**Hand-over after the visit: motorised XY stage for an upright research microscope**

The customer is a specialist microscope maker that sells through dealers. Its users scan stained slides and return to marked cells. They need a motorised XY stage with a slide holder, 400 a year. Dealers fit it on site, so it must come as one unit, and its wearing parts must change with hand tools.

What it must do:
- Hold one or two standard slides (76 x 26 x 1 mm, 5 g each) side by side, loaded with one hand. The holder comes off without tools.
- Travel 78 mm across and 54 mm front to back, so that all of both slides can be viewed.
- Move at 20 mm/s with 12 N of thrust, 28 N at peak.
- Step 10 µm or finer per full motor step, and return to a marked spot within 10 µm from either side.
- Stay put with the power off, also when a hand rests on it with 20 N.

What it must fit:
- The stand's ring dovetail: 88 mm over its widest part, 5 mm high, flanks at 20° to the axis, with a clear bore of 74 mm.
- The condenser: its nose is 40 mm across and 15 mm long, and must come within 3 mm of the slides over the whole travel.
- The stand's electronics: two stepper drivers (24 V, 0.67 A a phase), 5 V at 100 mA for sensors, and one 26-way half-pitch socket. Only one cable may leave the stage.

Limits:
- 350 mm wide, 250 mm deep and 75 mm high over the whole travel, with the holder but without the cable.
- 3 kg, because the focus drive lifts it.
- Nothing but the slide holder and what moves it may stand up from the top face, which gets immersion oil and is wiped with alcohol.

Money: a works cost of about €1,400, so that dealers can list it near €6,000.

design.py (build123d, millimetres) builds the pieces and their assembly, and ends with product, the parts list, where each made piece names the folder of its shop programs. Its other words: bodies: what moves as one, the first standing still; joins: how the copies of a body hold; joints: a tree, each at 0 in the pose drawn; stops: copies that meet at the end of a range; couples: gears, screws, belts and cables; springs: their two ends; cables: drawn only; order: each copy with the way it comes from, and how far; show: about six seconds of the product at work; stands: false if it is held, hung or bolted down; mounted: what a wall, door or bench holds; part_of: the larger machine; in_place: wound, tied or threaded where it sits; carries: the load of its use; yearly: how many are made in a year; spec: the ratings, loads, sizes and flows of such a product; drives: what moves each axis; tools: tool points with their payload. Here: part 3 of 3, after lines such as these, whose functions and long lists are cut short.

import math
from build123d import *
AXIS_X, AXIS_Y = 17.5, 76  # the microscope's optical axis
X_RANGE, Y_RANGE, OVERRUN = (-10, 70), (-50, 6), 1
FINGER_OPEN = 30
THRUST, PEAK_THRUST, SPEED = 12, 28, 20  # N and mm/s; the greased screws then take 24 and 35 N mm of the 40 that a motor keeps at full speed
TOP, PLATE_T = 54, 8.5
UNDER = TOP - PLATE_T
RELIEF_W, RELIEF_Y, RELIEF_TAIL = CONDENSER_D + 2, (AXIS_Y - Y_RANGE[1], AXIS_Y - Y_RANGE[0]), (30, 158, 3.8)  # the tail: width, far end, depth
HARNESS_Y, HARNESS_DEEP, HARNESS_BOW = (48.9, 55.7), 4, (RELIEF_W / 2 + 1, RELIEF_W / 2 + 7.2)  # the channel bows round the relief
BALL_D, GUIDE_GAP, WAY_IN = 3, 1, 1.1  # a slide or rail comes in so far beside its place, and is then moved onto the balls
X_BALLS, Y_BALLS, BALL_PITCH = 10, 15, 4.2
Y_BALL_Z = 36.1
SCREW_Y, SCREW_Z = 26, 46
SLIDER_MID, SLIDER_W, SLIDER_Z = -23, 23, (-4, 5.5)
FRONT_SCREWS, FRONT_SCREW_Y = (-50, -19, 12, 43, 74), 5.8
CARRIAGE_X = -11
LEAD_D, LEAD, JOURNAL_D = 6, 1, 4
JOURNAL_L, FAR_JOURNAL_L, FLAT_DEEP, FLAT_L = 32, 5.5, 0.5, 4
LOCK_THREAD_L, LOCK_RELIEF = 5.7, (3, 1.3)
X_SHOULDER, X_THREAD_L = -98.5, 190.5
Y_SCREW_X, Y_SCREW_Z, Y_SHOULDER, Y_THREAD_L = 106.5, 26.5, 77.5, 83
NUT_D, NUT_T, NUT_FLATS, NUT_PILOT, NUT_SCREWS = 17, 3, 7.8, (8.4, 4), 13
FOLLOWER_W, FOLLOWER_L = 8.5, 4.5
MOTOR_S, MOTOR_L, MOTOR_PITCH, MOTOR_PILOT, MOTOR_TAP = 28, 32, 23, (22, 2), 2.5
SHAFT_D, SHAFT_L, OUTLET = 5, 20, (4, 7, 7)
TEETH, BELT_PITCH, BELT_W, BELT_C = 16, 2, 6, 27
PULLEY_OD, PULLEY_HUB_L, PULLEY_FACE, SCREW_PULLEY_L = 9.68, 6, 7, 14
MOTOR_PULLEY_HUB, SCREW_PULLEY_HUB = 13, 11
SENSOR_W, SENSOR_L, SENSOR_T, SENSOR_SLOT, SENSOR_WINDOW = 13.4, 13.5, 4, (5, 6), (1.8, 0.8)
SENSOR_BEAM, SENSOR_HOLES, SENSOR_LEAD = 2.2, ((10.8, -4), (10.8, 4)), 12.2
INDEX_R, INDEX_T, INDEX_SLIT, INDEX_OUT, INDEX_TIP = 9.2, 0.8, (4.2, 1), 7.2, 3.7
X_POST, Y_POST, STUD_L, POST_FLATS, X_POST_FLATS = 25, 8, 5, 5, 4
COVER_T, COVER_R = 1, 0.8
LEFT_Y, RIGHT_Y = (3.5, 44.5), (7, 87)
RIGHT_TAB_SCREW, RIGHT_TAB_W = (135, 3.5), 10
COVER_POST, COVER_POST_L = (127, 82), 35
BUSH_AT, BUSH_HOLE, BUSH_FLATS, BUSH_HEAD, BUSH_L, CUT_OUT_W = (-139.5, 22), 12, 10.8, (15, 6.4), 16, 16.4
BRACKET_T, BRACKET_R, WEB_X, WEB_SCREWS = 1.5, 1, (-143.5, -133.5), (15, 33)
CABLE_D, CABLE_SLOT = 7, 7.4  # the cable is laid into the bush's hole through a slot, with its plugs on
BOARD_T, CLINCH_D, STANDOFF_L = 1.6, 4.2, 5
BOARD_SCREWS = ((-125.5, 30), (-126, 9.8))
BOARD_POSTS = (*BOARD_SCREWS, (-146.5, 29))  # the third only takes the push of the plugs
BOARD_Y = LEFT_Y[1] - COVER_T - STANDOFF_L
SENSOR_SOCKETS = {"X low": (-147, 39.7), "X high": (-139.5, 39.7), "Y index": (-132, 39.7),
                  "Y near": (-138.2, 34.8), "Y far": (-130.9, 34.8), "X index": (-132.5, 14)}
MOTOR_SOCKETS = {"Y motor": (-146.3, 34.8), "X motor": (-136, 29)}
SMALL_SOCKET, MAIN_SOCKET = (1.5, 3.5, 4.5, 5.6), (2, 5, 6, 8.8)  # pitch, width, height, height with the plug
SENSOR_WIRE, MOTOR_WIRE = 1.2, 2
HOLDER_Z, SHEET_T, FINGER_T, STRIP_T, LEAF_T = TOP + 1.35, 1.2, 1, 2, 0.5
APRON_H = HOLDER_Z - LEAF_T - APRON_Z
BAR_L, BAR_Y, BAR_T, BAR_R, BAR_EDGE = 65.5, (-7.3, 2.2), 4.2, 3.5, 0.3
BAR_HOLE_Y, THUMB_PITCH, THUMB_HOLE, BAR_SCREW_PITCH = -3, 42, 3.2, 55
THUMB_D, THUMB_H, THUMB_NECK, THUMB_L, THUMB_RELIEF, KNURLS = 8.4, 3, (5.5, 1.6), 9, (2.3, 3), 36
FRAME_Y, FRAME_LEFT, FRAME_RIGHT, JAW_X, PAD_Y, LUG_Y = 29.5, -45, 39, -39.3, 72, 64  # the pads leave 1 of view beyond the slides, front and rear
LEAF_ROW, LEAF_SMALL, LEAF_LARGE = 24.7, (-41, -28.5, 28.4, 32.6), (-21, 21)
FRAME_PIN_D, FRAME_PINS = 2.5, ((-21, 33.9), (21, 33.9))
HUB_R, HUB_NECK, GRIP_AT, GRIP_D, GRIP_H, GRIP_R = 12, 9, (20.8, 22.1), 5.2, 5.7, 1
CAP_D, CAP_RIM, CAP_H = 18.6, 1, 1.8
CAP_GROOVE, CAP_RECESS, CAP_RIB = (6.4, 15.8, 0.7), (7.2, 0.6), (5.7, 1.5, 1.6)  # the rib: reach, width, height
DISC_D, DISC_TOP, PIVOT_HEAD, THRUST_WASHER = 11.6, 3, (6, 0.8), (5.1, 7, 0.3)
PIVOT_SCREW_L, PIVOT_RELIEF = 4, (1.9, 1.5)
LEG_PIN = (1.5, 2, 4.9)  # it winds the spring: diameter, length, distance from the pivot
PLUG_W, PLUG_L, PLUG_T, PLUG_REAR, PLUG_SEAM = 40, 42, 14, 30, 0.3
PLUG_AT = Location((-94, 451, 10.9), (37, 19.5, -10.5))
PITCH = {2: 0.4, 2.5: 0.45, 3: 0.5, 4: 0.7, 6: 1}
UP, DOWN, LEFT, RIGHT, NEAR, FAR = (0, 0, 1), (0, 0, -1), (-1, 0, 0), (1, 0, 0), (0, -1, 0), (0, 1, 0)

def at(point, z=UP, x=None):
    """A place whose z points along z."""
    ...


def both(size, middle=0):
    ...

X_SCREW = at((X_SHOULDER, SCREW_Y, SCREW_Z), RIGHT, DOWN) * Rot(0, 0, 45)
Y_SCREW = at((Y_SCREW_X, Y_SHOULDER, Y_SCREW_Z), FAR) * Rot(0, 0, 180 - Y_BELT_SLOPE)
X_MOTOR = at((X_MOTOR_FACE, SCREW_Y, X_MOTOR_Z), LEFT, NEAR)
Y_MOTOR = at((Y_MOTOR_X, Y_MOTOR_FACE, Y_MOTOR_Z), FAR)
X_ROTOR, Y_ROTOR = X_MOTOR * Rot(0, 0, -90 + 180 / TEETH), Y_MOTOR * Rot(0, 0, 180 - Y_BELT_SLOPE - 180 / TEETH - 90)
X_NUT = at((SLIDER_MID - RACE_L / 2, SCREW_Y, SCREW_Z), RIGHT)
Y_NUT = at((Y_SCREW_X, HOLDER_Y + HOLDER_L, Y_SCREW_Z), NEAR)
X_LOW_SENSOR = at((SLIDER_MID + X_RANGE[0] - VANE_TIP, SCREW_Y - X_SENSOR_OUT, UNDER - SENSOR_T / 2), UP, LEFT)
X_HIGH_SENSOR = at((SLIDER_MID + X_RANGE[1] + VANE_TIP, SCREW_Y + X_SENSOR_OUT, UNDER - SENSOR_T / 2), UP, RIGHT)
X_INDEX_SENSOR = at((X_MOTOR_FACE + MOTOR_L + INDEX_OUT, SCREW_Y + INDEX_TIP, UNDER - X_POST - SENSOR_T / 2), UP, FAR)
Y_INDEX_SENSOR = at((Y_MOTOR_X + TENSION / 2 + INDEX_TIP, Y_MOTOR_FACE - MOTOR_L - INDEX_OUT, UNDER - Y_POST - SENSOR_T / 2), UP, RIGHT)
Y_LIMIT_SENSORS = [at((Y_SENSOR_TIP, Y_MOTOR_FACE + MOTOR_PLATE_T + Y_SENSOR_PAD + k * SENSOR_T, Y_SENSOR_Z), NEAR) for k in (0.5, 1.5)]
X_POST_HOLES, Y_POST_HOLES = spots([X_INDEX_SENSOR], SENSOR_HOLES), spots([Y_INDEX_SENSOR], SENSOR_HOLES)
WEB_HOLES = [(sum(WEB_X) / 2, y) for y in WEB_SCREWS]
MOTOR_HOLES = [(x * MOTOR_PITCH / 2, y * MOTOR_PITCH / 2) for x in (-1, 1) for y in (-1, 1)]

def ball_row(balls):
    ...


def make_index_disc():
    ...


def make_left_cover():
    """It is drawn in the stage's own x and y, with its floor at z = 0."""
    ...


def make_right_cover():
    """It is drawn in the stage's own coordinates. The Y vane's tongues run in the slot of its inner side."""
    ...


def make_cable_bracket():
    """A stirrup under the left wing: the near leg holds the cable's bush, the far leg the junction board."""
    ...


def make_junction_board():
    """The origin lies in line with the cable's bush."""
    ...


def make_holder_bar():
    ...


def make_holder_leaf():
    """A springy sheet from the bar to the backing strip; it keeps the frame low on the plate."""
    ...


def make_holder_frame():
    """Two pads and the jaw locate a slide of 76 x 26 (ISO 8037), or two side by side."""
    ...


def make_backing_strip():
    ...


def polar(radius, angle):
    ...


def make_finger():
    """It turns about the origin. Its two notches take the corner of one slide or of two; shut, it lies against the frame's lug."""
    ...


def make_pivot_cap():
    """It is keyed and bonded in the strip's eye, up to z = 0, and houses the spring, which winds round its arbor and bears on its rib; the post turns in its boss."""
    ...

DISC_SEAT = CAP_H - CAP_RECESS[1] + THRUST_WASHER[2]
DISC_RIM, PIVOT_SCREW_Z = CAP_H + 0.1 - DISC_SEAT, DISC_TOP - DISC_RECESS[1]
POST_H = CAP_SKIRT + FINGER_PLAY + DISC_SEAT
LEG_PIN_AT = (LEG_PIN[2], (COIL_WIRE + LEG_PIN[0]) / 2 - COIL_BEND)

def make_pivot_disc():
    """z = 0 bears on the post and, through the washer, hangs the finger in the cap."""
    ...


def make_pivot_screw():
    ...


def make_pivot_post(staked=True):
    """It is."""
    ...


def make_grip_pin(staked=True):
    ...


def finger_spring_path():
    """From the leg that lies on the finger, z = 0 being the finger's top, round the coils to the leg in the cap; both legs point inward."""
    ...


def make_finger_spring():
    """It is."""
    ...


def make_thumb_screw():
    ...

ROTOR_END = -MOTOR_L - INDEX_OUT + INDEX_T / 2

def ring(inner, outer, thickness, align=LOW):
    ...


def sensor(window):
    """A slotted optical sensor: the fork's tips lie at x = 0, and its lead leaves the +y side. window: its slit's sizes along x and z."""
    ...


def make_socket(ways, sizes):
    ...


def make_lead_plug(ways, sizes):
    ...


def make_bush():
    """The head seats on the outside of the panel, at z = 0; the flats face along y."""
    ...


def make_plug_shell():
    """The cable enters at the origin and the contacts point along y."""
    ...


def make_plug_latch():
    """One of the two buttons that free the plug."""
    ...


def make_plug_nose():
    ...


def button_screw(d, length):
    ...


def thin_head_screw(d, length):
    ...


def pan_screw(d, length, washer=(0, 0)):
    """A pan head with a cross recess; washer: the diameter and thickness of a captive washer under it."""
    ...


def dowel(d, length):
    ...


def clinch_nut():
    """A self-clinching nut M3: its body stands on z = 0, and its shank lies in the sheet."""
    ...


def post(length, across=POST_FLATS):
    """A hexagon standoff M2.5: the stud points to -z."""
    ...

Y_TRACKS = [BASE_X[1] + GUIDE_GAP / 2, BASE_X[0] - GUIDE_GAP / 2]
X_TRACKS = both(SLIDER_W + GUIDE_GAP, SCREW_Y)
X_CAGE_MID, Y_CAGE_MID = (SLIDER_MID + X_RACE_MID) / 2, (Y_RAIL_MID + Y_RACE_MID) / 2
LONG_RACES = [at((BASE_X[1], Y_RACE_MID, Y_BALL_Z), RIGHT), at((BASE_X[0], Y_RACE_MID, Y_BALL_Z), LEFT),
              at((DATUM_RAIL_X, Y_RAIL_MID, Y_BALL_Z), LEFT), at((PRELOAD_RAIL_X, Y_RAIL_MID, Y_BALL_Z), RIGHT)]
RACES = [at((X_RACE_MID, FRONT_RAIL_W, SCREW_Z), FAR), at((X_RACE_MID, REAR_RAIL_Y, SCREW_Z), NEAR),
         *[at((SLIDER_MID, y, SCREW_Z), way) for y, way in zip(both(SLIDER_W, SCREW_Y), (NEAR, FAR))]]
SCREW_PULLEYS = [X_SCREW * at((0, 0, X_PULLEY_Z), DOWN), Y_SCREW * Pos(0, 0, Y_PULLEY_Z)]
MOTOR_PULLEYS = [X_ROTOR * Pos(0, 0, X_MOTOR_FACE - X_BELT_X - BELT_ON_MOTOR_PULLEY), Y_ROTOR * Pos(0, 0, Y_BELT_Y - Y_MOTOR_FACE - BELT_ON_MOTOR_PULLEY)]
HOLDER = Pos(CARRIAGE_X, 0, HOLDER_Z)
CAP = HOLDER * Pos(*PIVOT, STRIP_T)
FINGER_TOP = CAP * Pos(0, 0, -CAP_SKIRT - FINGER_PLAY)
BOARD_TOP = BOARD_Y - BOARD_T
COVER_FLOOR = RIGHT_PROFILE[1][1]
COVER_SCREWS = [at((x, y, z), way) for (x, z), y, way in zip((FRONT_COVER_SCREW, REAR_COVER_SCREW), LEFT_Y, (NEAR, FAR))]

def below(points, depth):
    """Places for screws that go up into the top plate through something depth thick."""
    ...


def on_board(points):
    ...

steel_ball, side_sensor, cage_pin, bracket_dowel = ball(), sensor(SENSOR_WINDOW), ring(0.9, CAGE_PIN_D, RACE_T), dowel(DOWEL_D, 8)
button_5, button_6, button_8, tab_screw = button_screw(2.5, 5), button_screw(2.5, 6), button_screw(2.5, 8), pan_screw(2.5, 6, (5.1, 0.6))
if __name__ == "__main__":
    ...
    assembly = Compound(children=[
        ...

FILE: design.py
        *[place * at((0, 0, ROTOR_END), DOWN) * make_index_disc() for place in (X_ROTOR, Y_ROTOR)],  # Index disc
        *[place * at((0, 0, ROTOR_END - INDEX_T), DOWN) * button_5 for place in (X_ROTOR, Y_ROTOR)],  # Index disc screw
        *[place * sensor(SENSOR_WINDOW[::-1]) for place in (X_LOW_SENSOR, X_HIGH_SENSOR)],  # X limit sensor
        *[place * side_sensor for place in Y_LIMIT_SENSORS],  # Limit sensor
        *[place * side_sensor for place in (X_INDEX_SENSOR, Y_INDEX_SENSOR)],  # Index sensor
        *[place * at((*p, -SENSOR_T / 2), DOWN) * button_8 for place in (X_LOW_SENSOR, X_HIGH_SENSOR, X_INDEX_SENSOR, Y_INDEX_SENSOR) for p in SENSOR_HOLES],  # Sensor screw
        *[Y_LIMIT_SENSORS[1] * at((*p, -SENSOR_T / 2), DOWN) * button_screw(2.5, 12) for p in SENSOR_HOLES],  # Y sensor screw
        *[place * post(X_POST, X_POST_FLATS) for place in below(X_POST_HOLES, 0)],  # X sensor post
        *[place * post(Y_POST) for place in below(Y_POST_HOLES, 0)],  # Y sensor post
        Location() * make_cable_bracket(),  # Cable bracket-1
        *[place * button_screw(3, 6) for place in below(WEB_HOLES, BRACKET_T)],  # Cable bracket screw
        *[at((x, BOARD_Y + STANDOFF_L, z), NEAR) * ring(2.5, CLINCH_D, STANDOFF_L) for x, z in BOARD_POSTS],  # Board standoff
        at((BUSH_AT[0], BOARD_Y, BUSH_AT[1]), NEAR) * make_junction_board(),  # Junction board-1
        *[place * button_5 for place in on_board(BOARD_SCREWS)],  # Board screw
        *[place * make_socket(3, SMALL_SOCKET) for place in on_board(SENSOR_SOCKETS.values())],  # Sensor socket
        *[place * make_lead_plug(3, SMALL_SOCKET) for place in on_board(SENSOR_SOCKETS.values())],  # Sensor plug
        *[place * make_socket(4, SMALL_SOCKET) for place in on_board(MOTOR_SOCKETS.values())],  # Motor socket
        *[place * make_lead_plug(4, SMALL_SOCKET) for place in on_board(MOTOR_SOCKETS.values())],  # Motor plug
        on_board([BUSH_AT])[0] * make_socket(10, MAIN_SOCKET),  # Cable socket-1
        on_board([BUSH_AT])[0] * make_lead_plug(10, MAIN_SOCKET),  # Cable plug-1
        at((BUSH_AT[0], LEFT_Y[0] + COVER_T, BUSH_AT[1]), NEAR) * make_bush(),  # Strain relief bush-1

        Location() * make_left_cover(),  # Left cover-1
        Location() * make_right_cover(),  # Right cover-1
        *[place * at((0, 0, -COVER_T - BRACKET_T), DOWN) * clinch_nut() for place in COVER_SCREWS],  # Cover nut
        COVER_SCREWS[0] * pan_screw(3, 5, (6.5, 0.5)),  # Front cover screw-1
        COVER_SCREWS[1] * thin_head_screw(3, 5),  # Rear cover screw-1
        at((FRONT_SCREWS[0], FRONT_SCREW_Y, UNDER - COVER_T), DOWN) * tab_screw,  # Tab screw-1
        at((*RIGHT_TAB_SCREW, UNDER - COVER_T), DOWN) * tab_screw,  # Tab screw-2
        at((*COVER_POST, COVER_FLOOR), DOWN) * tab_screw,  # Tab screw-3
        at((*COVER_POST, UNDER), DOWN) * post(COVER_POST_L),  # Cover post-1
        HOLDER * make_holder_bar(),  # Holder bar-1
        HOLDER * Pos(0, 0, -LEAF_T) * make_holder_leaf(),  # Holder leaf-1
        *[HOLDER * at((x, BAR_HOLE_Y, -LEAF_T), DOWN) * pan_screw(2.5, 4, (5.1, 0.6)) for x in both(BAR_SCREW_PITCH)],  # Bar screw
        *[HOLDER * Pos(x, BAR_HOLE_Y, BAR_T) * make_thumb_screw() for x in both(THUMB_PITCH)],  # Thumb screw
        HOLDER * make_backing_strip(),  # Backing strip-1
        *[HOLDER * at((x, LEAF_ROW, -LEAF_T), DOWN) * thin_head_screw(2, 2.5) for x in LEAF_SMALL],  # Small leaf screw
        *[HOLDER * at((x, LEAF_ROW, -LEAF_T), DOWN) * thin_head_screw(2.5, 2.5) for x in LEAF_LARGE],  # Large leaf screw
        HOLDER * Pos(0, 0, -SHEET_T) * make_holder_frame(),  # Holder frame-1
        *[HOLDER * Pos(*p, -SHEET_T) * dowel(FRAME_PIN_D, 2.5) for p in FRAME_PINS],  # Frame pin
        FINGER_TOP * Pos(0, 0, -FINGER_T) * make_finger(),  # Finger-1
        FINGER_TOP * Pos(*LEG_PIN_AT, -FINGER_T) * dowel(*LEG_PIN[:2]),  # Leg pin-1
        FINGER_TOP * make_pivot_post(),  # Pivot post-1
        FINGER_TOP * Pos(*GRIP_AT) * make_grip_pin(),  # Grip pin-1
        FINGER_TOP * make_finger_spring(),  # Finger spring-1
        CAP * make_pivot_cap(),  # Pivot cap-1
        CAP * Pos(0, 0, CAP_H - CAP_RECESS[1]) * ring(*THRUST_WASHER),  # Thrust washer-1
        CAP * Pos(0, 0, DISC_SEAT) * make_pivot_disc(),  # Pivot disc-1
        CAP * Pos(0, 0, PIVOT_SCREW_Z) * make_pivot_screw(),  # Pivot screw-1
        PLUG_AT * make_plug_shell(),  # Plug shell-1
        PLUG_AT * make_plug_nose(),  # Plug nose-1
        *[PLUG_AT * Rot(0, turn, 0) * make_plug_latch() for turn in (0, 180)],  # Plug latch
        *[PLUG_AT * at((x, 10, 2.4 - PLUG_T / 2), DOWN) * pan_screw(2.5, 6) for x in both(15)],  # Plug screw
    ])


def copies(name, *numbers):
    """The copies of a piece: all up to a count, or those from one number to another."""
    first, last = numbers if len(numbers) == 2 else (1, *numbers)
    return [f"{name}-{n}" for n in range(first, last + 1)]


def put(names, way=UP, travel=20):
    return {"put": [names] if isinstance(names, str) else names, "from": way, "travel": travel}


def put_beside(names, way, by=WAY_IN):
    """It comes from below, beside its place, and is then moved in."""
    return {"put": [names] if isinstance(names, str) else names, "path": [tuple(by * v for v in way), (0, 0, -40)]}


def thread(male, d, start, end):
    return {"male": male, "d": d, "pitch": PITCH[d], "from": start, "to": end}


def made(material, finish, **more):
    return {"material": material, "finish": finish, **more}


def bought(name, material, finish, grams, *threads, **more):
    return {"bought": name, "material": material, "finish": finish, "grams": grams, **({"threads": threads} if threads else {}), **more}


def standard(name, finish="blackened steel"):
    return {"bought": name, "finish": finish}


def sems(d, length):
    return bought(f"pan head screw M{d} x {length} with captive washer", "stainless steel 304", "stainless steel", 0.2 * d, thread(True, d, (0, 0, 0), (0, 0, -length)))


def thin_head(d, length):
    return bought(f"ultra low head screw M{d} x {length}", "stainless steel 304", "stainless steel", 0.06 * d, thread(True, d, (0, 0, 0), (0, 0, -length)))


def hexagon_post(length, across=POST_FLATS):
    return bought(f"male-female hexagon standoff M2.5 x {length:g} + {STUD_L}, {across} across flats", "brass", "brass", round(0.007 * across ** 2 * length, 1),
                  thread(True, 2.5, (0, 0, 0), (0, 0, -STUD_L)), thread(False, 2.5, (0, 0, length), (0, 0, length - 6)))


def timing_pulley(shaft, hub, grams):
    return bought(f"timing pulley GT2, {TEETH} teeth, {BELT_W} mm belt, bore {shaft}", "aluminium 6061", "aluminium", grams,
                  *[thread(False, 3, (*polar(shaft / 2, angle), PULLEY_HUB_L / 2), (*polar(hub / 2, angle), PULLEY_HUB_L / 2)) for angle in (0, 90)])


def lead_screw_threads(length):
    return [thread(True, LEAD_D, (0, 0, 0), (0, 0, length)), thread(True, JOURNAL_D, (0, 0, -JOURNAL_L), (0, 0, LOCK_THREAD_L - JOURNAL_L))]


def lead(d, finish, *corners):
    """A lead on the table: straight runs between the corners, and bends of three diameters' radius."""
    points = [Vector(corner) for corner in corners]
    runs = [(b - a).normalized() for a, b in zip(points, points[1:])]
    through = [(points[0], runs[0])]
    for corner, before, after in zip(points[1:], runs, runs[1:]):
        setback = 3 * d * math.tan(math.radians(before.get_angle(after)) / 2)
        through += [(corner - before * setback, before), (corner + after * setback, after)]
    return {"d": d, "finish": finish, "through": [["table", tuple(p), tuple(way)] for p, way in [*through, (points[-1], runs[-1])]]}


def lead_exit(sensor_place):
    return tuple((sensor_place * Pos(SENSOR_LEAD, SENSOR_W / 2)).position)


def motor_exit(motor_place):
    return tuple((motor_place * Pos(MOTOR_S / 2 + OUTLET[0] / 2, OUTLET[1], OUTLET[2] - MOTOR_L)).position)


def plug_top(name):
    x, z = {**SENSOR_SOCKETS, **MOTOR_SOCKETS}[name]
    return x, BOARD_TOP - SMALL_SOCKET[3], z


def cross_lead(name, d, front, riser, lane, *rest):
    """A lead from its plug along the left cover's front (y, z), over the X motor, up at riser (x, y), and along the plate's channel and its bow (y, z)."""
    start, (y, z), slant = plug_top(name), lane, math.radians(35)
    radius = HARNESS_BOW[0] + HARNESS_Y[1] - y
    inner, low = radius * math.tan(slant / 2), RELIEF_Y[0] - radius
    outer = inner + (y - low) / math.tan(slant)
    return lead(d, "black plastic", start, (start[0], *front), (riser[0], *front), (*riser, front[1]), (riser[0], riser[1] + d, z), (riser[0], y, z),
                (AXIS_X - outer, y, z), (AXIS_X - inner, low, z), (AXIS_X + inner, low, z), (AXIS_X + outer, y, z), *rest)


def y_limit_lead(name, sensor_place, front_y, riser_x, lane):
    x, y, z = lead_exit(sensor_place)
    return cross_lead(name, SENSOR_WIRE, (front_y, plug_top(name)[2]), (riser_x, 37), lane,
                      (96, *lane), (106, y, 46.4), (121, y, 46.4), (121, y, 34), (x, y, z + 1.8), (x, y, z))


ALUMINIUM, STAINLESS, SHEET_STEEL = "aluminium 6061-T6", "stainless steel 304", "steel DC01"
SPRING_WIRE = "stainless spring steel 301"  # spring-hard wire, EN 10270-3 1.4310, of 1850 MPa or more; stress-relieved at 350 C after winding
FREE_STAINLESS, HARD_STAINLESS, BRONZE = "stainless steel 303", "stainless spring steel 301", "phosphor bronze"
SLATE, BLUE_GREY, BLACK, SATIN = "#3d484f anodised aluminium", "#33454c anodised aluminium", "#161d1f anodised aluminium", "stainless steel"
MOTOR = "NEMA stepper motor 11, 28 x 32, D shaft 5, 0.06 N m, 0.67 A, rear shaft tapped M2.5 to order"
BEARING = "flanged ball bearing F684ZZ, 4 x 9 x 4"
SENSOR = "slotted optical sensor 5 V 15 mA, open collector, with lead"
X_CAGE, Y_CAGE = (f"ball cage for V guideways, with {count} retained balls of {BALL_D}, grade 10, pitch {BALL_PITCH}" for count in (X_BALLS, Y_BALLS))
PLUG = "half-pitch ribbon plug, 26 ways, with latching shell"

MADE = {
    "Top plate": made(ALUMINIUM, SLATE), "Base": made(ALUMINIUM, BLUE_GREY), "Mounting ring": made(ALUMINIUM, BLACK),
    "Race": made("tool steel O1", "ground steel"), "Long race": made("tool steel O1", "ground steel"),
    **{name: made(ALUMINIUM, BLACK) for name in (
        "Y datum rail", "Y preload rail", "X front rail", "X rear rail", "Preload block", "Slider", "Nut holder", "X drive bracket",
        "X end block", "Y thrust block", "Y motor bracket", "Holder bar")},
    "Apron": made(ALUMINIUM, BLACK, threads=[thread(False, 3, (x, BAR_HOLE_Y, APRON_H), (x, BAR_HOLE_Y, APRON_H - 6)) for x in both(THUMB_PITCH)]),
    "X lead screw": made(STAINLESS, SATIN, threads=lead_screw_threads(X_THREAD_L)),
    "Y lead screw": made(STAINLESS, SATIN, threads=lead_screw_threads(Y_THREAD_L)),
    "Lead nut": made(BRONZE, "bronze", threads=[thread(False, LEAD_D, (0, 0, -NUT_T), (0, 0, NUT_PILOT[1]))]),
    "Follower nut": made(BRONZE, "bronze", threads=[thread(False, LEAD_D, (0, 0, 0), (0, 0, FOLLOWER_L))]),
    "Nut spring": made(SPRING_WIRE, SATIN), "Preload spring": made(SPRING_WIRE, SATIN), "Inner spacer": made(FREE_STAINLESS, SATIN), "Outer spacer": made(FREE_STAINLESS, SATIN),
    "Index disc": made(STAINLESS, SATIN), "X vane": made(STAINLESS, SATIN), "Y vane": made(ALUMINIUM, "#cdc9c0 anodised aluminium"),
    "Left cover": made(SHEET_STEEL, "#141c1c paint"), "Right cover": made(SHEET_STEEL, "#141c1c paint"), "Cable bracket": made(SHEET_STEEL, "#141c1c blackened steel"),
    "Y guard": made(SHEET_STEEL, "#141c1c paint"), "Junction board": made("FR4", "green"),
    "Holder leaf": made(HARD_STAINLESS, SATIN), "Holder frame": made(HARD_STAINLESS, SATIN), "Backing strip": made(STAINLESS, SATIN),
    "Finger": made(HARD_STAINLESS, SATIN), "Pivot cap": made(FREE_STAINLESS, SATIN), "Pivot disc": made(FREE_STAINLESS, SATIN),
    "Pivot screw": made(FREE_STAINLESS, SATIN, threads=[thread(True, 2.5, (0, 0, -PIVOT_SCREW_L), (0, 0, -PIVOT_RELIEF[1]))]),
    "Pivot post": made("brass C260", "brass", set=True, threads=[thread(False, 2.5, (0, 0, -FINGER_T), (0, 0, POST_H))]),
    "Grip pin": made(STAINLESS, SATIN, set=True), "Finger spring": made(SPRING_WIRE, SATIN, flexible=True),
    "Thumb screw": made(FREE_STAINLESS, SATIN, threads=[thread(True, 3, (0, 0, -THUMB_L), (0, 0, -THUMB_RELIEF[1]))]),
}

BOUGHT = {
    **{name: standard(size) for size, names in {
        "ISO4762 M2x8": ["Nut screw"], "ISO4762 M2.5x10": ["Y thrust block screw"],
        "ISO4762 M3x8": ["Ring screw", "X bracket screw"], "ISO4762 M3x10": ["Nut holder screw", "Y rail screw", "Y vane screw"],
        "ISO7380 M2.5x5": ["Index disc screw", "Board screw"], "ISO7380 M2.5x6": ["Front rail screw", "Motor screw", "Y guard screw"],
        "ISO7380 M2.5x8": ["Rear rail screw", "X end block screw", "Y bracket screw", "Sensor screw"], "ISO7380 M2.5x10": ["Preload block screw"],
        "ISO7380 M2.5x12": ["Y sensor screw"], "ISO7380 M3x6": ["Cable bracket screw"], "ISO10642 M2.5x6": ["Apron screw"],
        "ISO4026 M3x4": ["Pulley screw"], "ISO4026 M3x3": ["Short pulley screw"]}.items() for name in names},
    **{name: standard(size, SATIN) for name, size in {
        "Y stop pin": "ISO2338 3x8", "Y rail dowel": "ISO2338 3x8", "Front rail dowel": "ISO2338 3x8",
        "X bracket dowel": "ISO2338 2.5x8", "Nut holder dowel": "ISO2338 2.5x8", "Y thrust block dowel": "ISO2338 2.5x12",
        "Frame pin": "ISO2338 2.5x2.5", "Leg pin": "ISO2338 1.5x2", "Lock nut": "ISO10511 M4", "Board standoff": "STANDOFF M2.5x5",
        "Cover nut": "CLINCH M3"}.items()},
    "Front cover screw": sems(3, 5), "Rear cover screw": thin_head(3, 5), "Tab screw": sems(2.5, 6), "Bar screw": sems(2.5, 4),
    "X vane screw": thin_head(2, 4), "Small leaf screw": thin_head(2, 2.5), "Large leaf screw": thin_head(2.5, 2.5),
    "X sensor post": hexagon_post(X_POST, X_POST_FLATS), "Y sensor post": hexagon_post(Y_POST), "Cover post": hexagon_post(COVER_POST_L),
    "X stop pin": bought("hardened dowel pin ISO 8734 2.5 x 8", "bearing steel", "ground steel", 0.3),
    "Cage pin": bought("slotted spring pin 1.5 x 3", "spring steel", "blackened steel", 0.03),
    "X cage": bought(X_CAGE, "acetal (POM)", "black plastic", 0.2), "X ball": bought(X_CAGE, "bearing steel", SATIN, 0.11),
    "Y cage": bought(Y_CAGE, "acetal (POM)", "black plastic", 0.3), "Y ball": bought(Y_CAGE, "bearing steel", SATIN, 0.11),
    "Wave spring": bought("wave spring washer for a 9 mm bearing, 8.8 x 7.2 x 0.2, free height 1.5, 31 N at 0.9", "spring steel", SATIN, 0.03),
    "Shim": bought("shim ring 4 x 6 x 0.5", "steel", SATIN, 0.06),
    "Thrust washer": bought("PTFE washer 5.1 x 7 x 0.3", "PTFE", "white plastic", 0.01),
    "Bearing outer ring": bought(BEARING, "bearing steel", SATIN, 0.75), "Bearing inner ring": bought(BEARING, "bearing steel", SATIN, 0.35),
    "Motor stator": bought(MOTOR, "laminated steel", "black paint", 90, *[thread(False, 2.5, (*p, 0), (*p, -MOTOR_TAP)) for p in MOTOR_HOLES]),
    "Motor rotor": bought(MOTOR, "steel", SATIN, 20, thread(False, 2.5, (0, 0, ROTOR_END), (0, 0, ROTOR_END + 6.5))),
    "Motor pulley": timing_pulley(SHAFT_D, MOTOR_PULLEY_HUB, 3.3), "Screw pulley": timing_pulley(JOURNAL_D, SCREW_PULLEY_HUB, 2.5),
    "Belt": bought("timing belt round-tooth 2 mm, 6 wide, endless, 86 long, 43 teeth", "rubber", "black rubber", 0.6, flexible=True),
    "X limit sensor": bought(f"{SENSOR}, crosswise slit for a vane that enters end on", "PC", "black plastic", 1.5),
    "Limit sensor": bought(SENSOR, "PC", "black plastic", 1.5), "Index sensor": bought(SENSOR, "PC", "black plastic", 1.5),
    "Sensor socket": bought("board socket JST ZH, 3 ways, 1 A", "PA6", "white plastic", 0.1),
    "Sensor plug": bought("crimp plug JST ZH, 3 ways, 1 A", "PA6", "white plastic", 0.1),
    "Motor socket": bought("board socket JST ZH, 4 ways, 1 A", "PA6", "white plastic", 0.1),
    "Motor plug": bought("crimp plug JST ZH, 4 ways, 1 A", "PA6", "white plastic", 0.1),
    "Cable socket": bought("board socket JST PHD, 2 x 10 ways, 3 A", "PA6", "white plastic", 0.9),
    "Cable plug": bought("crimp plug JST PHD, 2 x 10 ways, 3 A", "PA6", "white plastic", 0.9),
    "Strain relief bush": bought("strain relief bushing, hole 12 x 10.8, round cord 6.8", "PA6", "black plastic", 1.4),
    "Warning label": bought("self-adhesive label 8.5 x 9.5", "PET", "#c9bd4a plastic", 0.01),
    "Plug shell": bought(PLUG, "ABS", "#d3d7dd plastic", 18), "Plug latch": bought(PLUG, "ABS", "#d3d7dd plastic", 1),
    "Plug nose": bought(PLUG, "steel", "nickel", 6), "Plug screw": bought(PLUG, "steel", "nickel", 0.4),
}


def pulley_screws(n):
    return f"Pulley screw-{n}", f"Short pulley screw-{n}"


def screw_unit(n):
    """Bearings, shims, pulleys and lock nut of the X drive (1) or the Y drive (2), by what they turn with."""
    return ([*copies("Bearing inner ring", 3 * n - 2, 2 * n + 1), f"Inner spacer-{n}", *copies("Shim", 2 * n - 1, 2 * n), f"Lock nut-{n}", f"Screw pulley-{n}", *pulley_screws(n)],
            [f"Motor rotor-{n}", f"Motor pulley-{n}", *pulley_screws(n + 2), f"Index disc-{n}", f"Index disc screw-{n}"])


def nut_unit(n):
    return [f"Lead nut-{n}", *copies("Nut screw", 2 * n - 1, 2 * n), f"Nut spring-{n}", f"Follower nut-{n}"]


def bearing(n, way):
    return put([f"Bearing outer ring-{n}", f"Bearing inner ring-{n}"], way, 8)


def pair_steps(n, first, second):
    """The bonded bearing from one side; the spacers, the wave spring and the sliding bearing from the other."""
    return [bearing(3 * n - 2, first), *[put(f"{name}-{n}", second, 12) for name in ("Inner spacer", "Outer spacer", "Wave spring")], bearing(3 * n - 1, second)]


def race_steps(name, n):
    """A race takes its two pins, and is then bedded in its seat."""
    place, k = (RACES[n - 1], n) if name == "Race" else (LONG_RACES[n - 1], len(RACES) + n)
    group = f"{name.lower()} {n}"
    return [{"group": group, "steps": [put(f"{name}-{n}"), put(copies("Cage pin", 2 * k - 1, 2 * k), way_of(place), 5)]}, put(f"@{group}", way_of(place), 6)]


def caged_balls(axis, n):
    count = {"x": X_BALLS, "y": Y_BALLS}[axis]
    return [f"{axis.upper()} cage-{n}", *copies(f"{axis.upper()} ball", (n - 1) * count + 1, n * count)]


def preload_steps(n, way):
    """The block is pushed up to its screw holes, against its spring."""
    return [{"group": f"preload {n}", "steps": [put(f"Preload block-{n}"), put(f"Preload spring-{n}", tuple(-v for v in way), 10)]},
            put_beside(f"@preload {n}", way, 3), put(copies("Preload block screw", 2 * n - 1, 2 * n), DOWN, 12)]


def way_of(place):
    return tuple(place.z_axis.direction)


def set_screw_steps(n):
    place = (SCREW_PULLEYS + MOTOR_PULLEYS)[n - 1]
    return [put(name, tuple(axis.direction), 6) for name, axis in zip(pulley_screws(n), (place.x_axis, place.y_axis))]


def motor_steps(n, place):
    """The motor goes into its bracket, and takes its index disc."""
    out, back = way_of(place), tuple(-place.z_axis.direction)
    return [put([f"Motor stator-{n}", f"Motor rotor-{n}"], back, 25), put(copies("Motor screw", 4 * n - 3, 4 * n), out, 8),
            put(f"Index disc-{n}", back, 5), put(f"Index disc screw-{n}", back, 8)]


def nut_steps(n, place, open_side):
    back = tuple(-place.z_axis.direction)
    return [put(f"Lead nut-{n}", back, 8), put(copies("Nut screw", 2 * n - 1, 2 * n), back, 10), put(f"Nut spring-{n}", open_side, 15), put(f"Follower nut-{n}", open_side, 15)]


def ball_track(axis, n, middle, sense, fixed_race, moving_race):
    """A cage goes half as far as its slide, carried by the balls."""
    on, way, travel, count = {"x": ("table", RIGHT, X_RANGE, X_BALLS), "y": ("base", FAR, Y_RANGE, Y_BALLS)}[axis]
    cage_body, ball_body, pieces = f"{axis} cage {n}", f"{axis} ball {n}", caged_balls(axis, n)
    centre = tuple(Vector(middle) + Vector(way) * ball_row(count)[count // 2])
    rolling, spin = pieces.pop(1 + count // 2), math.degrees(math.sqrt(2) / BALL_D)
    return {"bodies": {cage_body: pieces, ball_body: [rolling]},
            "joints": [{"name": cage_body, "type": "slide", "on": on, "moves": cage_body, "at": middle, "axis": way, "range": [end / 2 for end in travel]},
                       {"name": ball_body, "type": "hinge", "on": cage_body, "moves": ball_body, "at": centre, "axis": UP}],
            "couples": [{"follows": body, "drive": axis, "ratio": ratio, "between": [rolling, race], "friction": True, "planet": True}
                        for body, ratio, race in ((cage_body, 0.5, moving_race), (ball_body, sense * spin, fixed_race))]}


BASE_PIECES = ["Base-1", "Mounting ring-1", *copies("Ring screw", 4), "Y stop pin-1", "Y vane-1", *copies("Y vane screw", 2), "Nut holder-1",
               *copies("Nut holder screw", 2), *copies("Nut holder dowel", 2), *copies("Long race", 2), *copies("Cage pin", 9, 12), *nut_unit(2),
               "Plug shell-1", "Plug nose-1", *copies("Plug latch", 2), *copies("Plug screw", 2)]
TABLE_PIECES = [name for piece, count in {
    "Top plate": 1, "Warning label": 1, "Y datum rail": 1, "Y preload rail": 1, "Y rail screw": 8, "Y rail dowel": 2, "X front rail": 1, "Front rail screw": 4,
    "Front rail dowel": 1, "X stop pin": 2, "X rear rail": 1, "Rear rail screw": 4, "Race": 2, "Cage pin": 4, "Preload block": 4, "Preload block screw": 8,
    "Preload spring": 4, "Bearing outer ring": 5, "Outer spacer": 2, "Wave spring": 2, "Belt": 2, "X drive bracket": 1, "X bracket screw": 2, "X bracket dowel": 2,
    "X end block": 1, "X end block screw": 2, "Y thrust block": 1, "Y thrust block screw": 2, "Y thrust block dowel": 2, "Y guard": 1, "Y guard screw": 2,
    "Y motor bracket": 1, "Y bracket screw": 2, "Motor stator": 2, "Motor screw": 8, "X limit sensor": 2,
    "Limit sensor": 2, "Index sensor": 2, "Sensor screw": 8, "Y sensor screw": 2, "X sensor post": 2, "Y sensor post": 2, "Cable bracket": 1,
    "Cable bracket screw": 2, "Board standoff": 3, "Junction board": 1, "Board screw": 2, "Sensor socket": 6, "Sensor plug": 6, "Motor socket": 2, "Motor plug": 2,
    "Cable socket": 1, "Cable plug": 1, "Strain relief bush": 1, "Left cover": 1, "Right cover": 1, "Tab screw": 3, "Cover post": 1,
    "Cover nut": 2, "Front cover screw": 1, "Rear cover screw": 1,
}.items() for name in copies(piece, count)] + copies("Long race", 3, 4) + copies("Cage pin", 13, 16)
CARRIAGE_PIECES = ["Slider-1", *copies("Race", 3, 4), *copies("Cage pin", 5, 8), "Apron-1", *copies("Apron screw", 4), *copies("X vane", 2), *copies("X vane screw", 4), *nut_unit(1),
                   "Holder bar-1", "Holder leaf-1", *copies("Bar screw", 2), *copies("Thumb screw", 2), "Backing strip-1", *copies("Small leaf screw", 4),
                   *copies("Large leaf screw", 2), "Holder frame-1", *copies("Frame pin", 2), "Pivot cap-1", "Thrust washer-1", "Finger spring-1"]
ALL_RACES = [*copies("Race", 4), *copies("Long race", 4)]
SOCKETS = [*copies("Sensor socket", 6), *copies("Motor socket", 2), "Cable socket-1"]
PLUGS = [name.replace("socket", "plug") for name in SOCKETS]
SPRING_LEGS = [tuple((FINGER_TOP * Pos(leg[1] @ 1)).position) for leg in finger_spring_path()[::2]]
X_LOW_EXIT, X_HIGH_EXIT, X_INDEX_EXIT, Y_INDEX_EXIT = map(lead_exit, (X_LOW_SENSOR, X_HIGH_SENSOR, X_INDEX_SENSOR, Y_INDEX_SENSOR))
X_MOTOR_EXIT, Y_MOTOR_EXIT = motor_exit(X_MOTOR), motor_exit(Y_MOTOR)
CABLE_Z = CABLE_D / 2
TRACKS = [ball_track("x", 1, (X_CAGE_MID, X_TRACKS[0], SCREW_Z), -1, "Race-1", "Race-3"), ball_track("x", 2, (X_CAGE_MID, X_TRACKS[1], SCREW_Z), 1, "Race-2", "Race-4"),
          ball_track("y", 1, (Y_TRACKS[0], Y_CAGE_MID, Y_BALL_Z), 1, "Long race-1", "Long race-3"),
          ball_track("y", 2, (Y_TRACKS[1], Y_CAGE_MID, Y_BALL_Z), -1, "Long race-2", "Long race-4")]

product = {
    "name": "Motorized microscope XY stage",
    "yearly": 400,
    "part_of": "upright research microscope",
    "stands": False,
    "mounted": ["Mounting ring-1"],
    "pieces": {**{name: {"folder": name.lower().replace(" ", "_"), **piece} for name, piece in MADE.items()}, **BOUGHT},
    "bodies": {
        "base": BASE_PIECES, "table": TABLE_PIECES, "carriage": CARRIAGE_PIECES,
        "finger": ["Finger-1", "Pivot post-1", "Grip pin-1", "Leg pin-1", "Pivot disc-1", "Pivot screw-1"],
        **{body: pieces for track in TRACKS for body, pieces in track["bodies"].items()},
        "x screw": ["X lead screw-1", *screw_unit(1)[0]], "x rotor": screw_unit(1)[1],
        "y screw": ["Y lead screw-1", *screw_unit(2)[0]], "y rotor": screw_unit(2)[1]},
    # All set screws, the index discs' screws and the pivot screw go in with thread locker, which has no join of its own here
    "joins": [
        *[[strip, seat, "glue"] for strip, seat in zip(ALL_RACES, (
            "X front rail-1", "X rear rail-1", "Slider-1", "Slider-1", "Base-1", "Base-1", "Y datum rail-1", "Y preload rail-1"))],
        *[[pin, seat, "press"] for pins, seat in (
            *[(copies("Cage pin", 2 * n - 1, 2 * n), strip) for n, strip in enumerate(ALL_RACES, 1)],
            (["Y stop pin-1", *copies("Nut holder dowel", 2)], "Base-1"), (copies("Y rail dowel", 2), "Y datum rail-1"),
            (["Front rail dowel-1", *copies("X stop pin", 2)], "X front rail-1"), (copies("X bracket dowel", 2), "X drive bracket-1"),
            (copies("Y thrust block dowel", 2), "Y thrust block-1"), (copies("Frame pin", 2), "Backing strip-1"), (["Leg pin-1"], "Finger-1")) for pin in pins],
        *[[insert, "Cable bracket-1", "press"] for insert in (*copies("Board standoff", 3), *copies("Cover nut", 2))],  # they clinch themselves into the sheet
        ["Bearing outer ring-1", "X drive bracket-1", "glue"], ["Bearing outer ring-4", "Y thrust block-1", "glue"],
        ["Bearing inner ring-3", "X lead screw-1", "glue"], ["Pivot cap-1", "Backing strip-1", "glue"],
        *[[socket, "Junction board-1", "solder"] for socket in SOCKETS],
        *[[plug, socket, "press"] for plug, socket in zip(PLUGS, SOCKETS)],  # their contacts and friction locks hold them, and they pull out by hand
        ["Warning label-1", "Left cover-1", "glue"], ["Strain relief bush-1", "Cable bracket-1", "snap"],
        ["Holder frame-1", "Backing strip-1", "weld"],  # spot welds along their lap
        ["Pivot post-1", "Finger-1", "stake"], ["Grip pin-1", "Finger-1", "stake"]],
    "joints": [
        {"name": "y", "type": "slide", "on": "base", "moves": "table", "at": (Y_TRACKS[0], Y_CAGE_MID, Y_BALL_Z), "axis": FAR, "range": Y_RANGE},
        {"name": "x", "type": "slide", "on": "table", "moves": "carriage", "at": (SLIDER_MID, SCREW_Y, SCREW_Z), "axis": RIGHT, "range": X_RANGE},
        {"name": "finger", "type": "hinge", "on": "carriage", "moves": "finger", "at": tuple(CAP.position), "axis": DOWN, "range": (0, FINGER_OPEN)},
        *[{"name": name, "type": "hinge", "on": "table", "moves": name, "at": tuple(place.position), "axis": axis} for name, place, axis in (
            ("x screw", X_SCREW, RIGHT), ("x rotor", X_MOTOR, RIGHT), ("y screw", Y_SCREW, FAR), ("y rotor", Y_MOTOR, FAR))],
        *[joint for track in TRACKS for joint in track["joints"]]],
    "stops": [
        *[{"joint": "y", "at": end, "between": ["Top plate-1", "Y stop pin-1"]} for end in Y_RANGE],
        *[{"joint": "x", "at": end, "between": ["Apron-1", pin]} for end, pin in zip(X_RANGE, copies("X stop pin", 2))],
        *[{"joint": "finger", "at": end, "between": ["Finger-1", "Holder frame-1"]} for end in (0, FINGER_OPEN)]],
    "couples": [
        *[{"follows": "x screw", "drive": "x", "ratio": -360 / LEAD, "between": ["X lead screw-1", nut]} for nut in ("Lead nut-1", "Follower nut-1")],
        *[{"follows": "y screw", "drive": "y", "ratio": 360 / LEAD, "between": ["Y lead screw-1", nut]} for nut in ("Lead nut-2", "Follower nut-2")],
        *[{"follows": f"{axis} rotor", "drive": f"{axis} screw", "between": [f"Motor pulley-{n}", f"Screw pulley-{n}"], "belt": f"Belt-{n}", "ratio": 1} for n, axis in enumerate("xy", 1)],
        *[couple for track in TRACKS for couple in track["couples"]]],
    "springs": [{"copy": "Finger spring-1", "from": ["finger", SPRING_LEGS[0]], "to": ["carriage", SPRING_LEGS[1]]}],
    "drives": [{"joint": axis, "by": [f"Motor stator-{n}", f"Motor rotor-{n}"], "rated": THRUST, "peak": PEAK_THRUST, "speed": SPEED} for n, axis in enumerate("xy", 1)],
    "tools": [{"on": "Holder frame-1", "at": (CARRIAGE_X + JAW_X + 38, PAD_Y + 13, TOP + 0.5), "payload_kg": 0.01}],
    "carries": [{"on": ["Top plate-1"], "newtons": 20}],
    # The stand holds the supply, both stepper drivers and the stop; all comes through the one shielded cable, of 20 cores, to the junction board.
    # Motor rail: 24 V, chopped to 0.67 A a phase. Y driver: cores 1 to 4, on by the Y motor lead. X driver: cores 11 to 14, on by the X motor lead.
    # Sensor rail: 5 V, 0.1 A, on cores 10 and 16, and back on 6 and 8. Each sensor has a lead of three cores, and a pull-up of 4k7 on the board.
    # Inputs of the stand: X low, X high and X index on cores 5, 7 and 18; Y near, Y far and Y index on cores 9, 17 and 15. Cores 19 and 20: shield and frame.
    # There is no brake, encoder, fan or stop button on the stage: the screws lock themselves, and position is counted from limit and index.
    "cables": [
        {"d": CABLE_D, "finish": "#827b70 plastic", "through": [
            ["table", (BUSH_AT[0], BOARD_TOP - MAIN_SOCKET[3], BUSH_AT[1]), NEAR], ["table", (BUSH_AT[0], -3, BUSH_AT[1]), NEAR],
            ["table", (-133, -20, 15), (0.5, -0.6, -0.6)], ["table", (-123, -23, CABLE_Z + 1), (0.4, 0.6, -0.5)], ["table", (-129, -7, CABLE_Z), (-0.75, 0.65, 0)],
            ["table", (-146, 10, CABLE_Z), (-0.4, 0.9, 0)], ["base", (-205, 138, CABLE_Z), (-0.45, 0.9, 0)], ["base", (-257, 298, CABLE_Z), (0.1, 1, 0)],
            ["base", (-229, 371, CABLE_Z), (0.55, 0.83, 0)], ["base", (-185, 404, CABLE_Z), RIGHT], ["base", (-135, 400, CABLE_Z), (1, 0.1, 0)],
            ["base", tuple((PLUG_AT * Pos(0, 8, 0)).position), tuple(PLUG_AT.y_axis.direction)]]},
        lead(MOTOR_WIRE, "black plastic", plug_top("X motor"), (MOTOR_SOCKETS["X motor"][0], X_MOTOR_EXIT[1], MOTOR_SOCKETS["X motor"][1]),
             (-110, X_MOTOR_EXIT[1], MOTOR_SOCKETS["X motor"][1]), (-90, *X_MOTOR_EXIT[1:]), X_MOTOR_EXIT),
        cross_lead("Y motor", MOTOR_WIRE, (10.1, 37.2), (-90, 36.5), (54.5, 47.6), (95, 54.5, 47.6), (104, 68.8, 48), (139, 68.8, 48),
                   (Y_MOTOR_EXIT[0], 68.8, Y_MOTOR_EXIT[2]), Y_MOTOR_EXIT),
        lead(SENSOR_WIRE, "black plastic", plug_top("X low"), (SENSOR_SOCKETS["X low"][0], 8.3, 41), (-119, 8.3, 41), (-110, 5.4, X_LOW_EXIT[2]),
             (X_LOW_EXIT[0], 5.4, X_LOW_EXIT[2]), (X_LOW_EXIT[0], X_LOW_EXIT[1] + 0.1, X_LOW_EXIT[2])),
        cross_lead("X high", SENSOR_WIRE, (9.3, 39), (-82, 37), (51.5, 46.4), (96, 51.5, 46.4), (X_HIGH_EXIT[0], 49.7, X_HIGH_EXIT[2]), X_HIGH_EXIT),
        lead(SENSOR_WIRE, "black plastic", plug_top("X index"), (SENSOR_SOCKETS["X index"][0], 18, SENSOR_SOCKETS["X index"][1]), (-113.5, 18, 10),
             (-113.5, X_INDEX_EXIT[1], 10), (-80, *X_INDEX_EXIT[1:]), X_INDEX_EXIT),
        y_limit_lead("Y near", Y_LIMIT_SENSORS[0], 9.3, -83.6, (52.8, 46.4)),
        y_limit_lead("Y far", Y_LIMIT_SENSORS[1], 10.7, -86.8, (52.8, 48.2)),
        cross_lead("Y index", SENSOR_WIRE, (10.7, 39), (-85.2, 37), (51.5, 48.2), (98, 51.5, 48.2), (106, 61.5, 48.2), (140, 61.5, 48.2),
                   (Y_INDEX_EXIT[0], 61.5, Y_INDEX_EXIT[2]), Y_INDEX_EXIT)],
    # The stage is built on its top face. Each guide's fixed rail is screwed on first; the slide and the loose rail then close onto the caged balls.
    # The loose rail's screws are run in lightly, and are tightened once its springs have pushed it home.
    "order": [
        put("Top plate-1"),
        put("X limit sensor-1", DOWN), put(copies("Sensor screw", 2), DOWN),
        {"group": "front rail", "steps": [put("X front rail-1"), *race_steps("Race", 1), put(copies("X stop pin", 2), DOWN, 10), put("Front rail dowel-1", UP, 8)]},
        put("@front rail", DOWN), put(copies("Front rail screw", 4), DOWN, 10), put_beside(caged_balls("x", 1), FAR, 3),

        {"group": "x drive", "steps": [put("X drive bracket-1"), *pair_steps(1, RIGHT, LEFT), *motor_steps(1, X_MOTOR)]},
        {"group": "x belt", "steps": [put("Motor pulley-1"), {"put": ["Belt-1"], "in_place": "wound"}]},  # the endless belt is hung over the pulley
        {"group": "x axis", "steps": [
            put("Slider-1"), *race_steps("Race", 3), *race_steps("Race", 4), put(copies("X vane", 2), DOWN, 8), put(copies("X vane screw", 4), DOWN, 6),
            *nut_steps(1, X_NUT, DOWN), put("X lead screw-1", LEFT, 170), put("@x drive", LEFT, 70), put("Shim-1", LEFT, 25), put("Screw pulley-1", LEFT, 25),
            put("Shim-2", LEFT, 10), put("Lock nut-1", LEFT, 10), *set_screw_steps(1), put("@x belt", LEFT, 25), *set_screw_steps(3)]},
        put_beside("@x axis", FAR), put(copies("X bracket dowel", 2), DOWN, 10), put(copies("X bracket screw", 2), DOWN, 10),
        {"group": "x end", "steps": [put("X end block-1"), bearing(3, LEFT)]},
        put_beside("@x end", RIGHT, FAR_JOURNAL_L), put(copies("X end block screw", 2), DOWN, 10), put_beside(caged_balls("x", 2), FAR, 3),
        {"group": "rear rail", "steps": [put("X rear rail-1"), *race_steps("Race", 2)]},
        put_beside("@rear rail", FAR), put(copies("Rear rail screw", 4), DOWN, 10), *preload_steps(1, FAR), *preload_steps(2, FAR),
        put("Apron-1", DOWN), put(copies("Apron screw", 4), DOWN, 8),
        put(copies("X sensor post", 2), DOWN, 8), put("Index sensor-1", DOWN), put(copies("Sensor screw", 5, 6), DOWN, 10),
        {"group": "datum rail", "steps": [put("Y datum rail-1"), *race_steps("Long race", 3), put(copies("Y rail dowel", 2), UP, 8)]},
        put("@datum rail", DOWN), put(copies("Y rail screw", 4), DOWN), put_beside(caged_balls("y", 1), LEFT, 3),
        {"group": "base", "steps": [
            put("Base-1"), *race_steps("Long race", 1), *race_steps("Long race", 2), put("Y stop pin-1", UP, 10), put(copies("Nut holder dowel", 2), DOWN, 10),
            put("Mounting ring-1", DOWN, 10), put(copies("Ring screw", 4))]},
        put_beside("@base", LEFT), put_beside(caged_balls("y", 2), LEFT, 3),
        {"group": "preload rail", "steps": [put("Y preload rail-1"), *race_steps("Long race", 4)]},
        put_beside("@preload rail", LEFT, 3), put(copies("Y rail screw", 5, 8), DOWN), *preload_steps(3, LEFT), *preload_steps(4, LEFT),
        {"group": "y thrust", "steps": [put("Y thrust block-1"), *pair_steps(2, FAR, NEAR)]},
        {"group": "y screw", "steps": [
            put("Nut holder-1"), *nut_steps(2, Y_NUT, UP), put("Y lead screw-1", NEAR, 85), put("Screw pulley-2", NEAR, 35), *set_screw_steps(2),
            {"put": ["Belt-2"], "in_place": "threaded"},  # the endless belt goes over the screw's end, and hangs loose until the motor comes
            put("Shim-3", NEAR, 20), put("@y thrust", NEAR), put("Shim-4", NEAR, 10), put("Lock nut-2", NEAR, 10)]},
        put("@y screw", DOWN, 30), put(copies("Nut holder screw", 2), DOWN, 12),  # the nut's own screws are tightened last, from behind, so that it centres on the screw
        put(copies("Y thrust block dowel", 2), NEAR, 15), put(copies("Y thrust block screw", 2), NEAR, 15),
        put("X limit sensor-2", RIGHT, 50), put(copies("Sensor screw", 3, 4), DOWN, 10),
        {"group": "y drive", "steps": [
            put("Y motor bracket-1"), *motor_steps(2, Y_MOTOR), put("Motor pulley-2", FAR), *set_screw_steps(4),
            put("Limit sensor-1", DOWN), put("Limit sensor-2", DOWN), put(copies("Y sensor screw", 2), FAR, 15)]},
        put("@y drive", DOWN, 40), put(copies("Y bracket screw", 2), DOWN, 10),
        put([*copies("Y sensor post", 2), "Cover post-1"], DOWN, 8), put("Index sensor-2", DOWN), put(copies("Sensor screw", 7, 8), DOWN, 10),
        put("Right cover-1", DOWN, 40), put(copies("Tab screw", 2, 3), DOWN, 8),
        put("Y vane-1", NEAR, 80), put(copies("Y vane screw", 2), DOWN, 22), put("Y guard-1", DOWN, 35), put(copies("Y guard screw", 2), RIGHT, 8),
        {"group": "board", "steps": [put("Junction board-1"), put(SOCKETS, NEAR, 6)]},
        {"group": "cable bracket", "steps": [put("Cable bracket-1"), put(copies("Board standoff", 3), FAR, 8), put("Cover nut-1", FAR, 3), put("Cover nut-2", NEAR, 3)]},
        put("@cable bracket", DOWN), put(copies("Cable bracket screw", 2), DOWN, 45), put("@board", LEFT, 45), put(copies("Board screw", 2), NEAR, 45),
        {"put": PLUGS[:-1], "path": [(0, -5, 0), (-35, 0, 0)]}, put_beside("Cable plug-1", NEAR, 9), put("Strain relief bush-1", NEAR, 12),
        put("Left cover-1", DOWN, 50), put("Front cover screw-1", NEAR, 8), put("Rear cover screw-1", FAR, 8), put("Tab screw-1", DOWN, 8), put("Warning label-1", NEAR, 8),
        {"group": "finger", "steps": [put("Finger-1"), put(["Pivot post-1", "Grip pin-1", "Leg pin-1"], UP, 5), put("Finger spring-1", UP, 8)]},
        # The finger goes in turned past its shut place, with its spring slack. It is then swung open, which winds the spring, and the frame is put on as its stop.
        {"group": "holder", "steps": [
            put("Backing strip-1"), put(copies("Frame pin", 2), DOWN, 5), put("Pivot cap-1", UP, 5),
            put("@finger", DOWN, 8), put("Thrust washer-1", UP, 5), put("Pivot disc-1", UP, 5), put("Pivot screw-1", UP, 8),
            put("Holder frame-1", DOWN, 5), put("Holder leaf-1", DOWN, 5), put([*copies("Small leaf screw", 4), *copies("Large leaf screw", 2)], DOWN, 5),
            put("Holder bar-1", UP, 5), put(copies("Bar screw", 2), DOWN, 6)]},
        put("@holder", UP, 10), put(copies("Thumb screw", 2), UP, 12),
        put(["Plug shell-1", "Plug nose-1", *copies("Plug latch", 2), *copies("Plug screw", 2)])],
    "show": [
        {"move": {"finger": FINGER_OPEN}, "seconds": 0.6}, {"move": {"finger": 0}, "seconds": 0.6},
        {"move": {"x": X_RANGE[1] - OVERRUN}, "seconds": 1.4}, {"move": {"y": sum(Y_RANGE) / 2}, "seconds": 0.6},
        {"move": {"x": X_RANGE[0] + OVERRUN}, "seconds": 1.4}, {"move": {"y": Y_RANGE[0] + OVERRUN}, "seconds": 0.6}, {"move": {"x": 0, "y": 0}, "seconds": 1}],
    "spec": {
        "grams": 2300,
        "work": [{"drive": axis, "by": "motor", "out": axis, "travel": high - low, "newtons": 5, "rated": THRUST} for axis, (low, high) in (("x", X_RANGE), ("y", Y_RANGE))],
        "volts": 24},
}
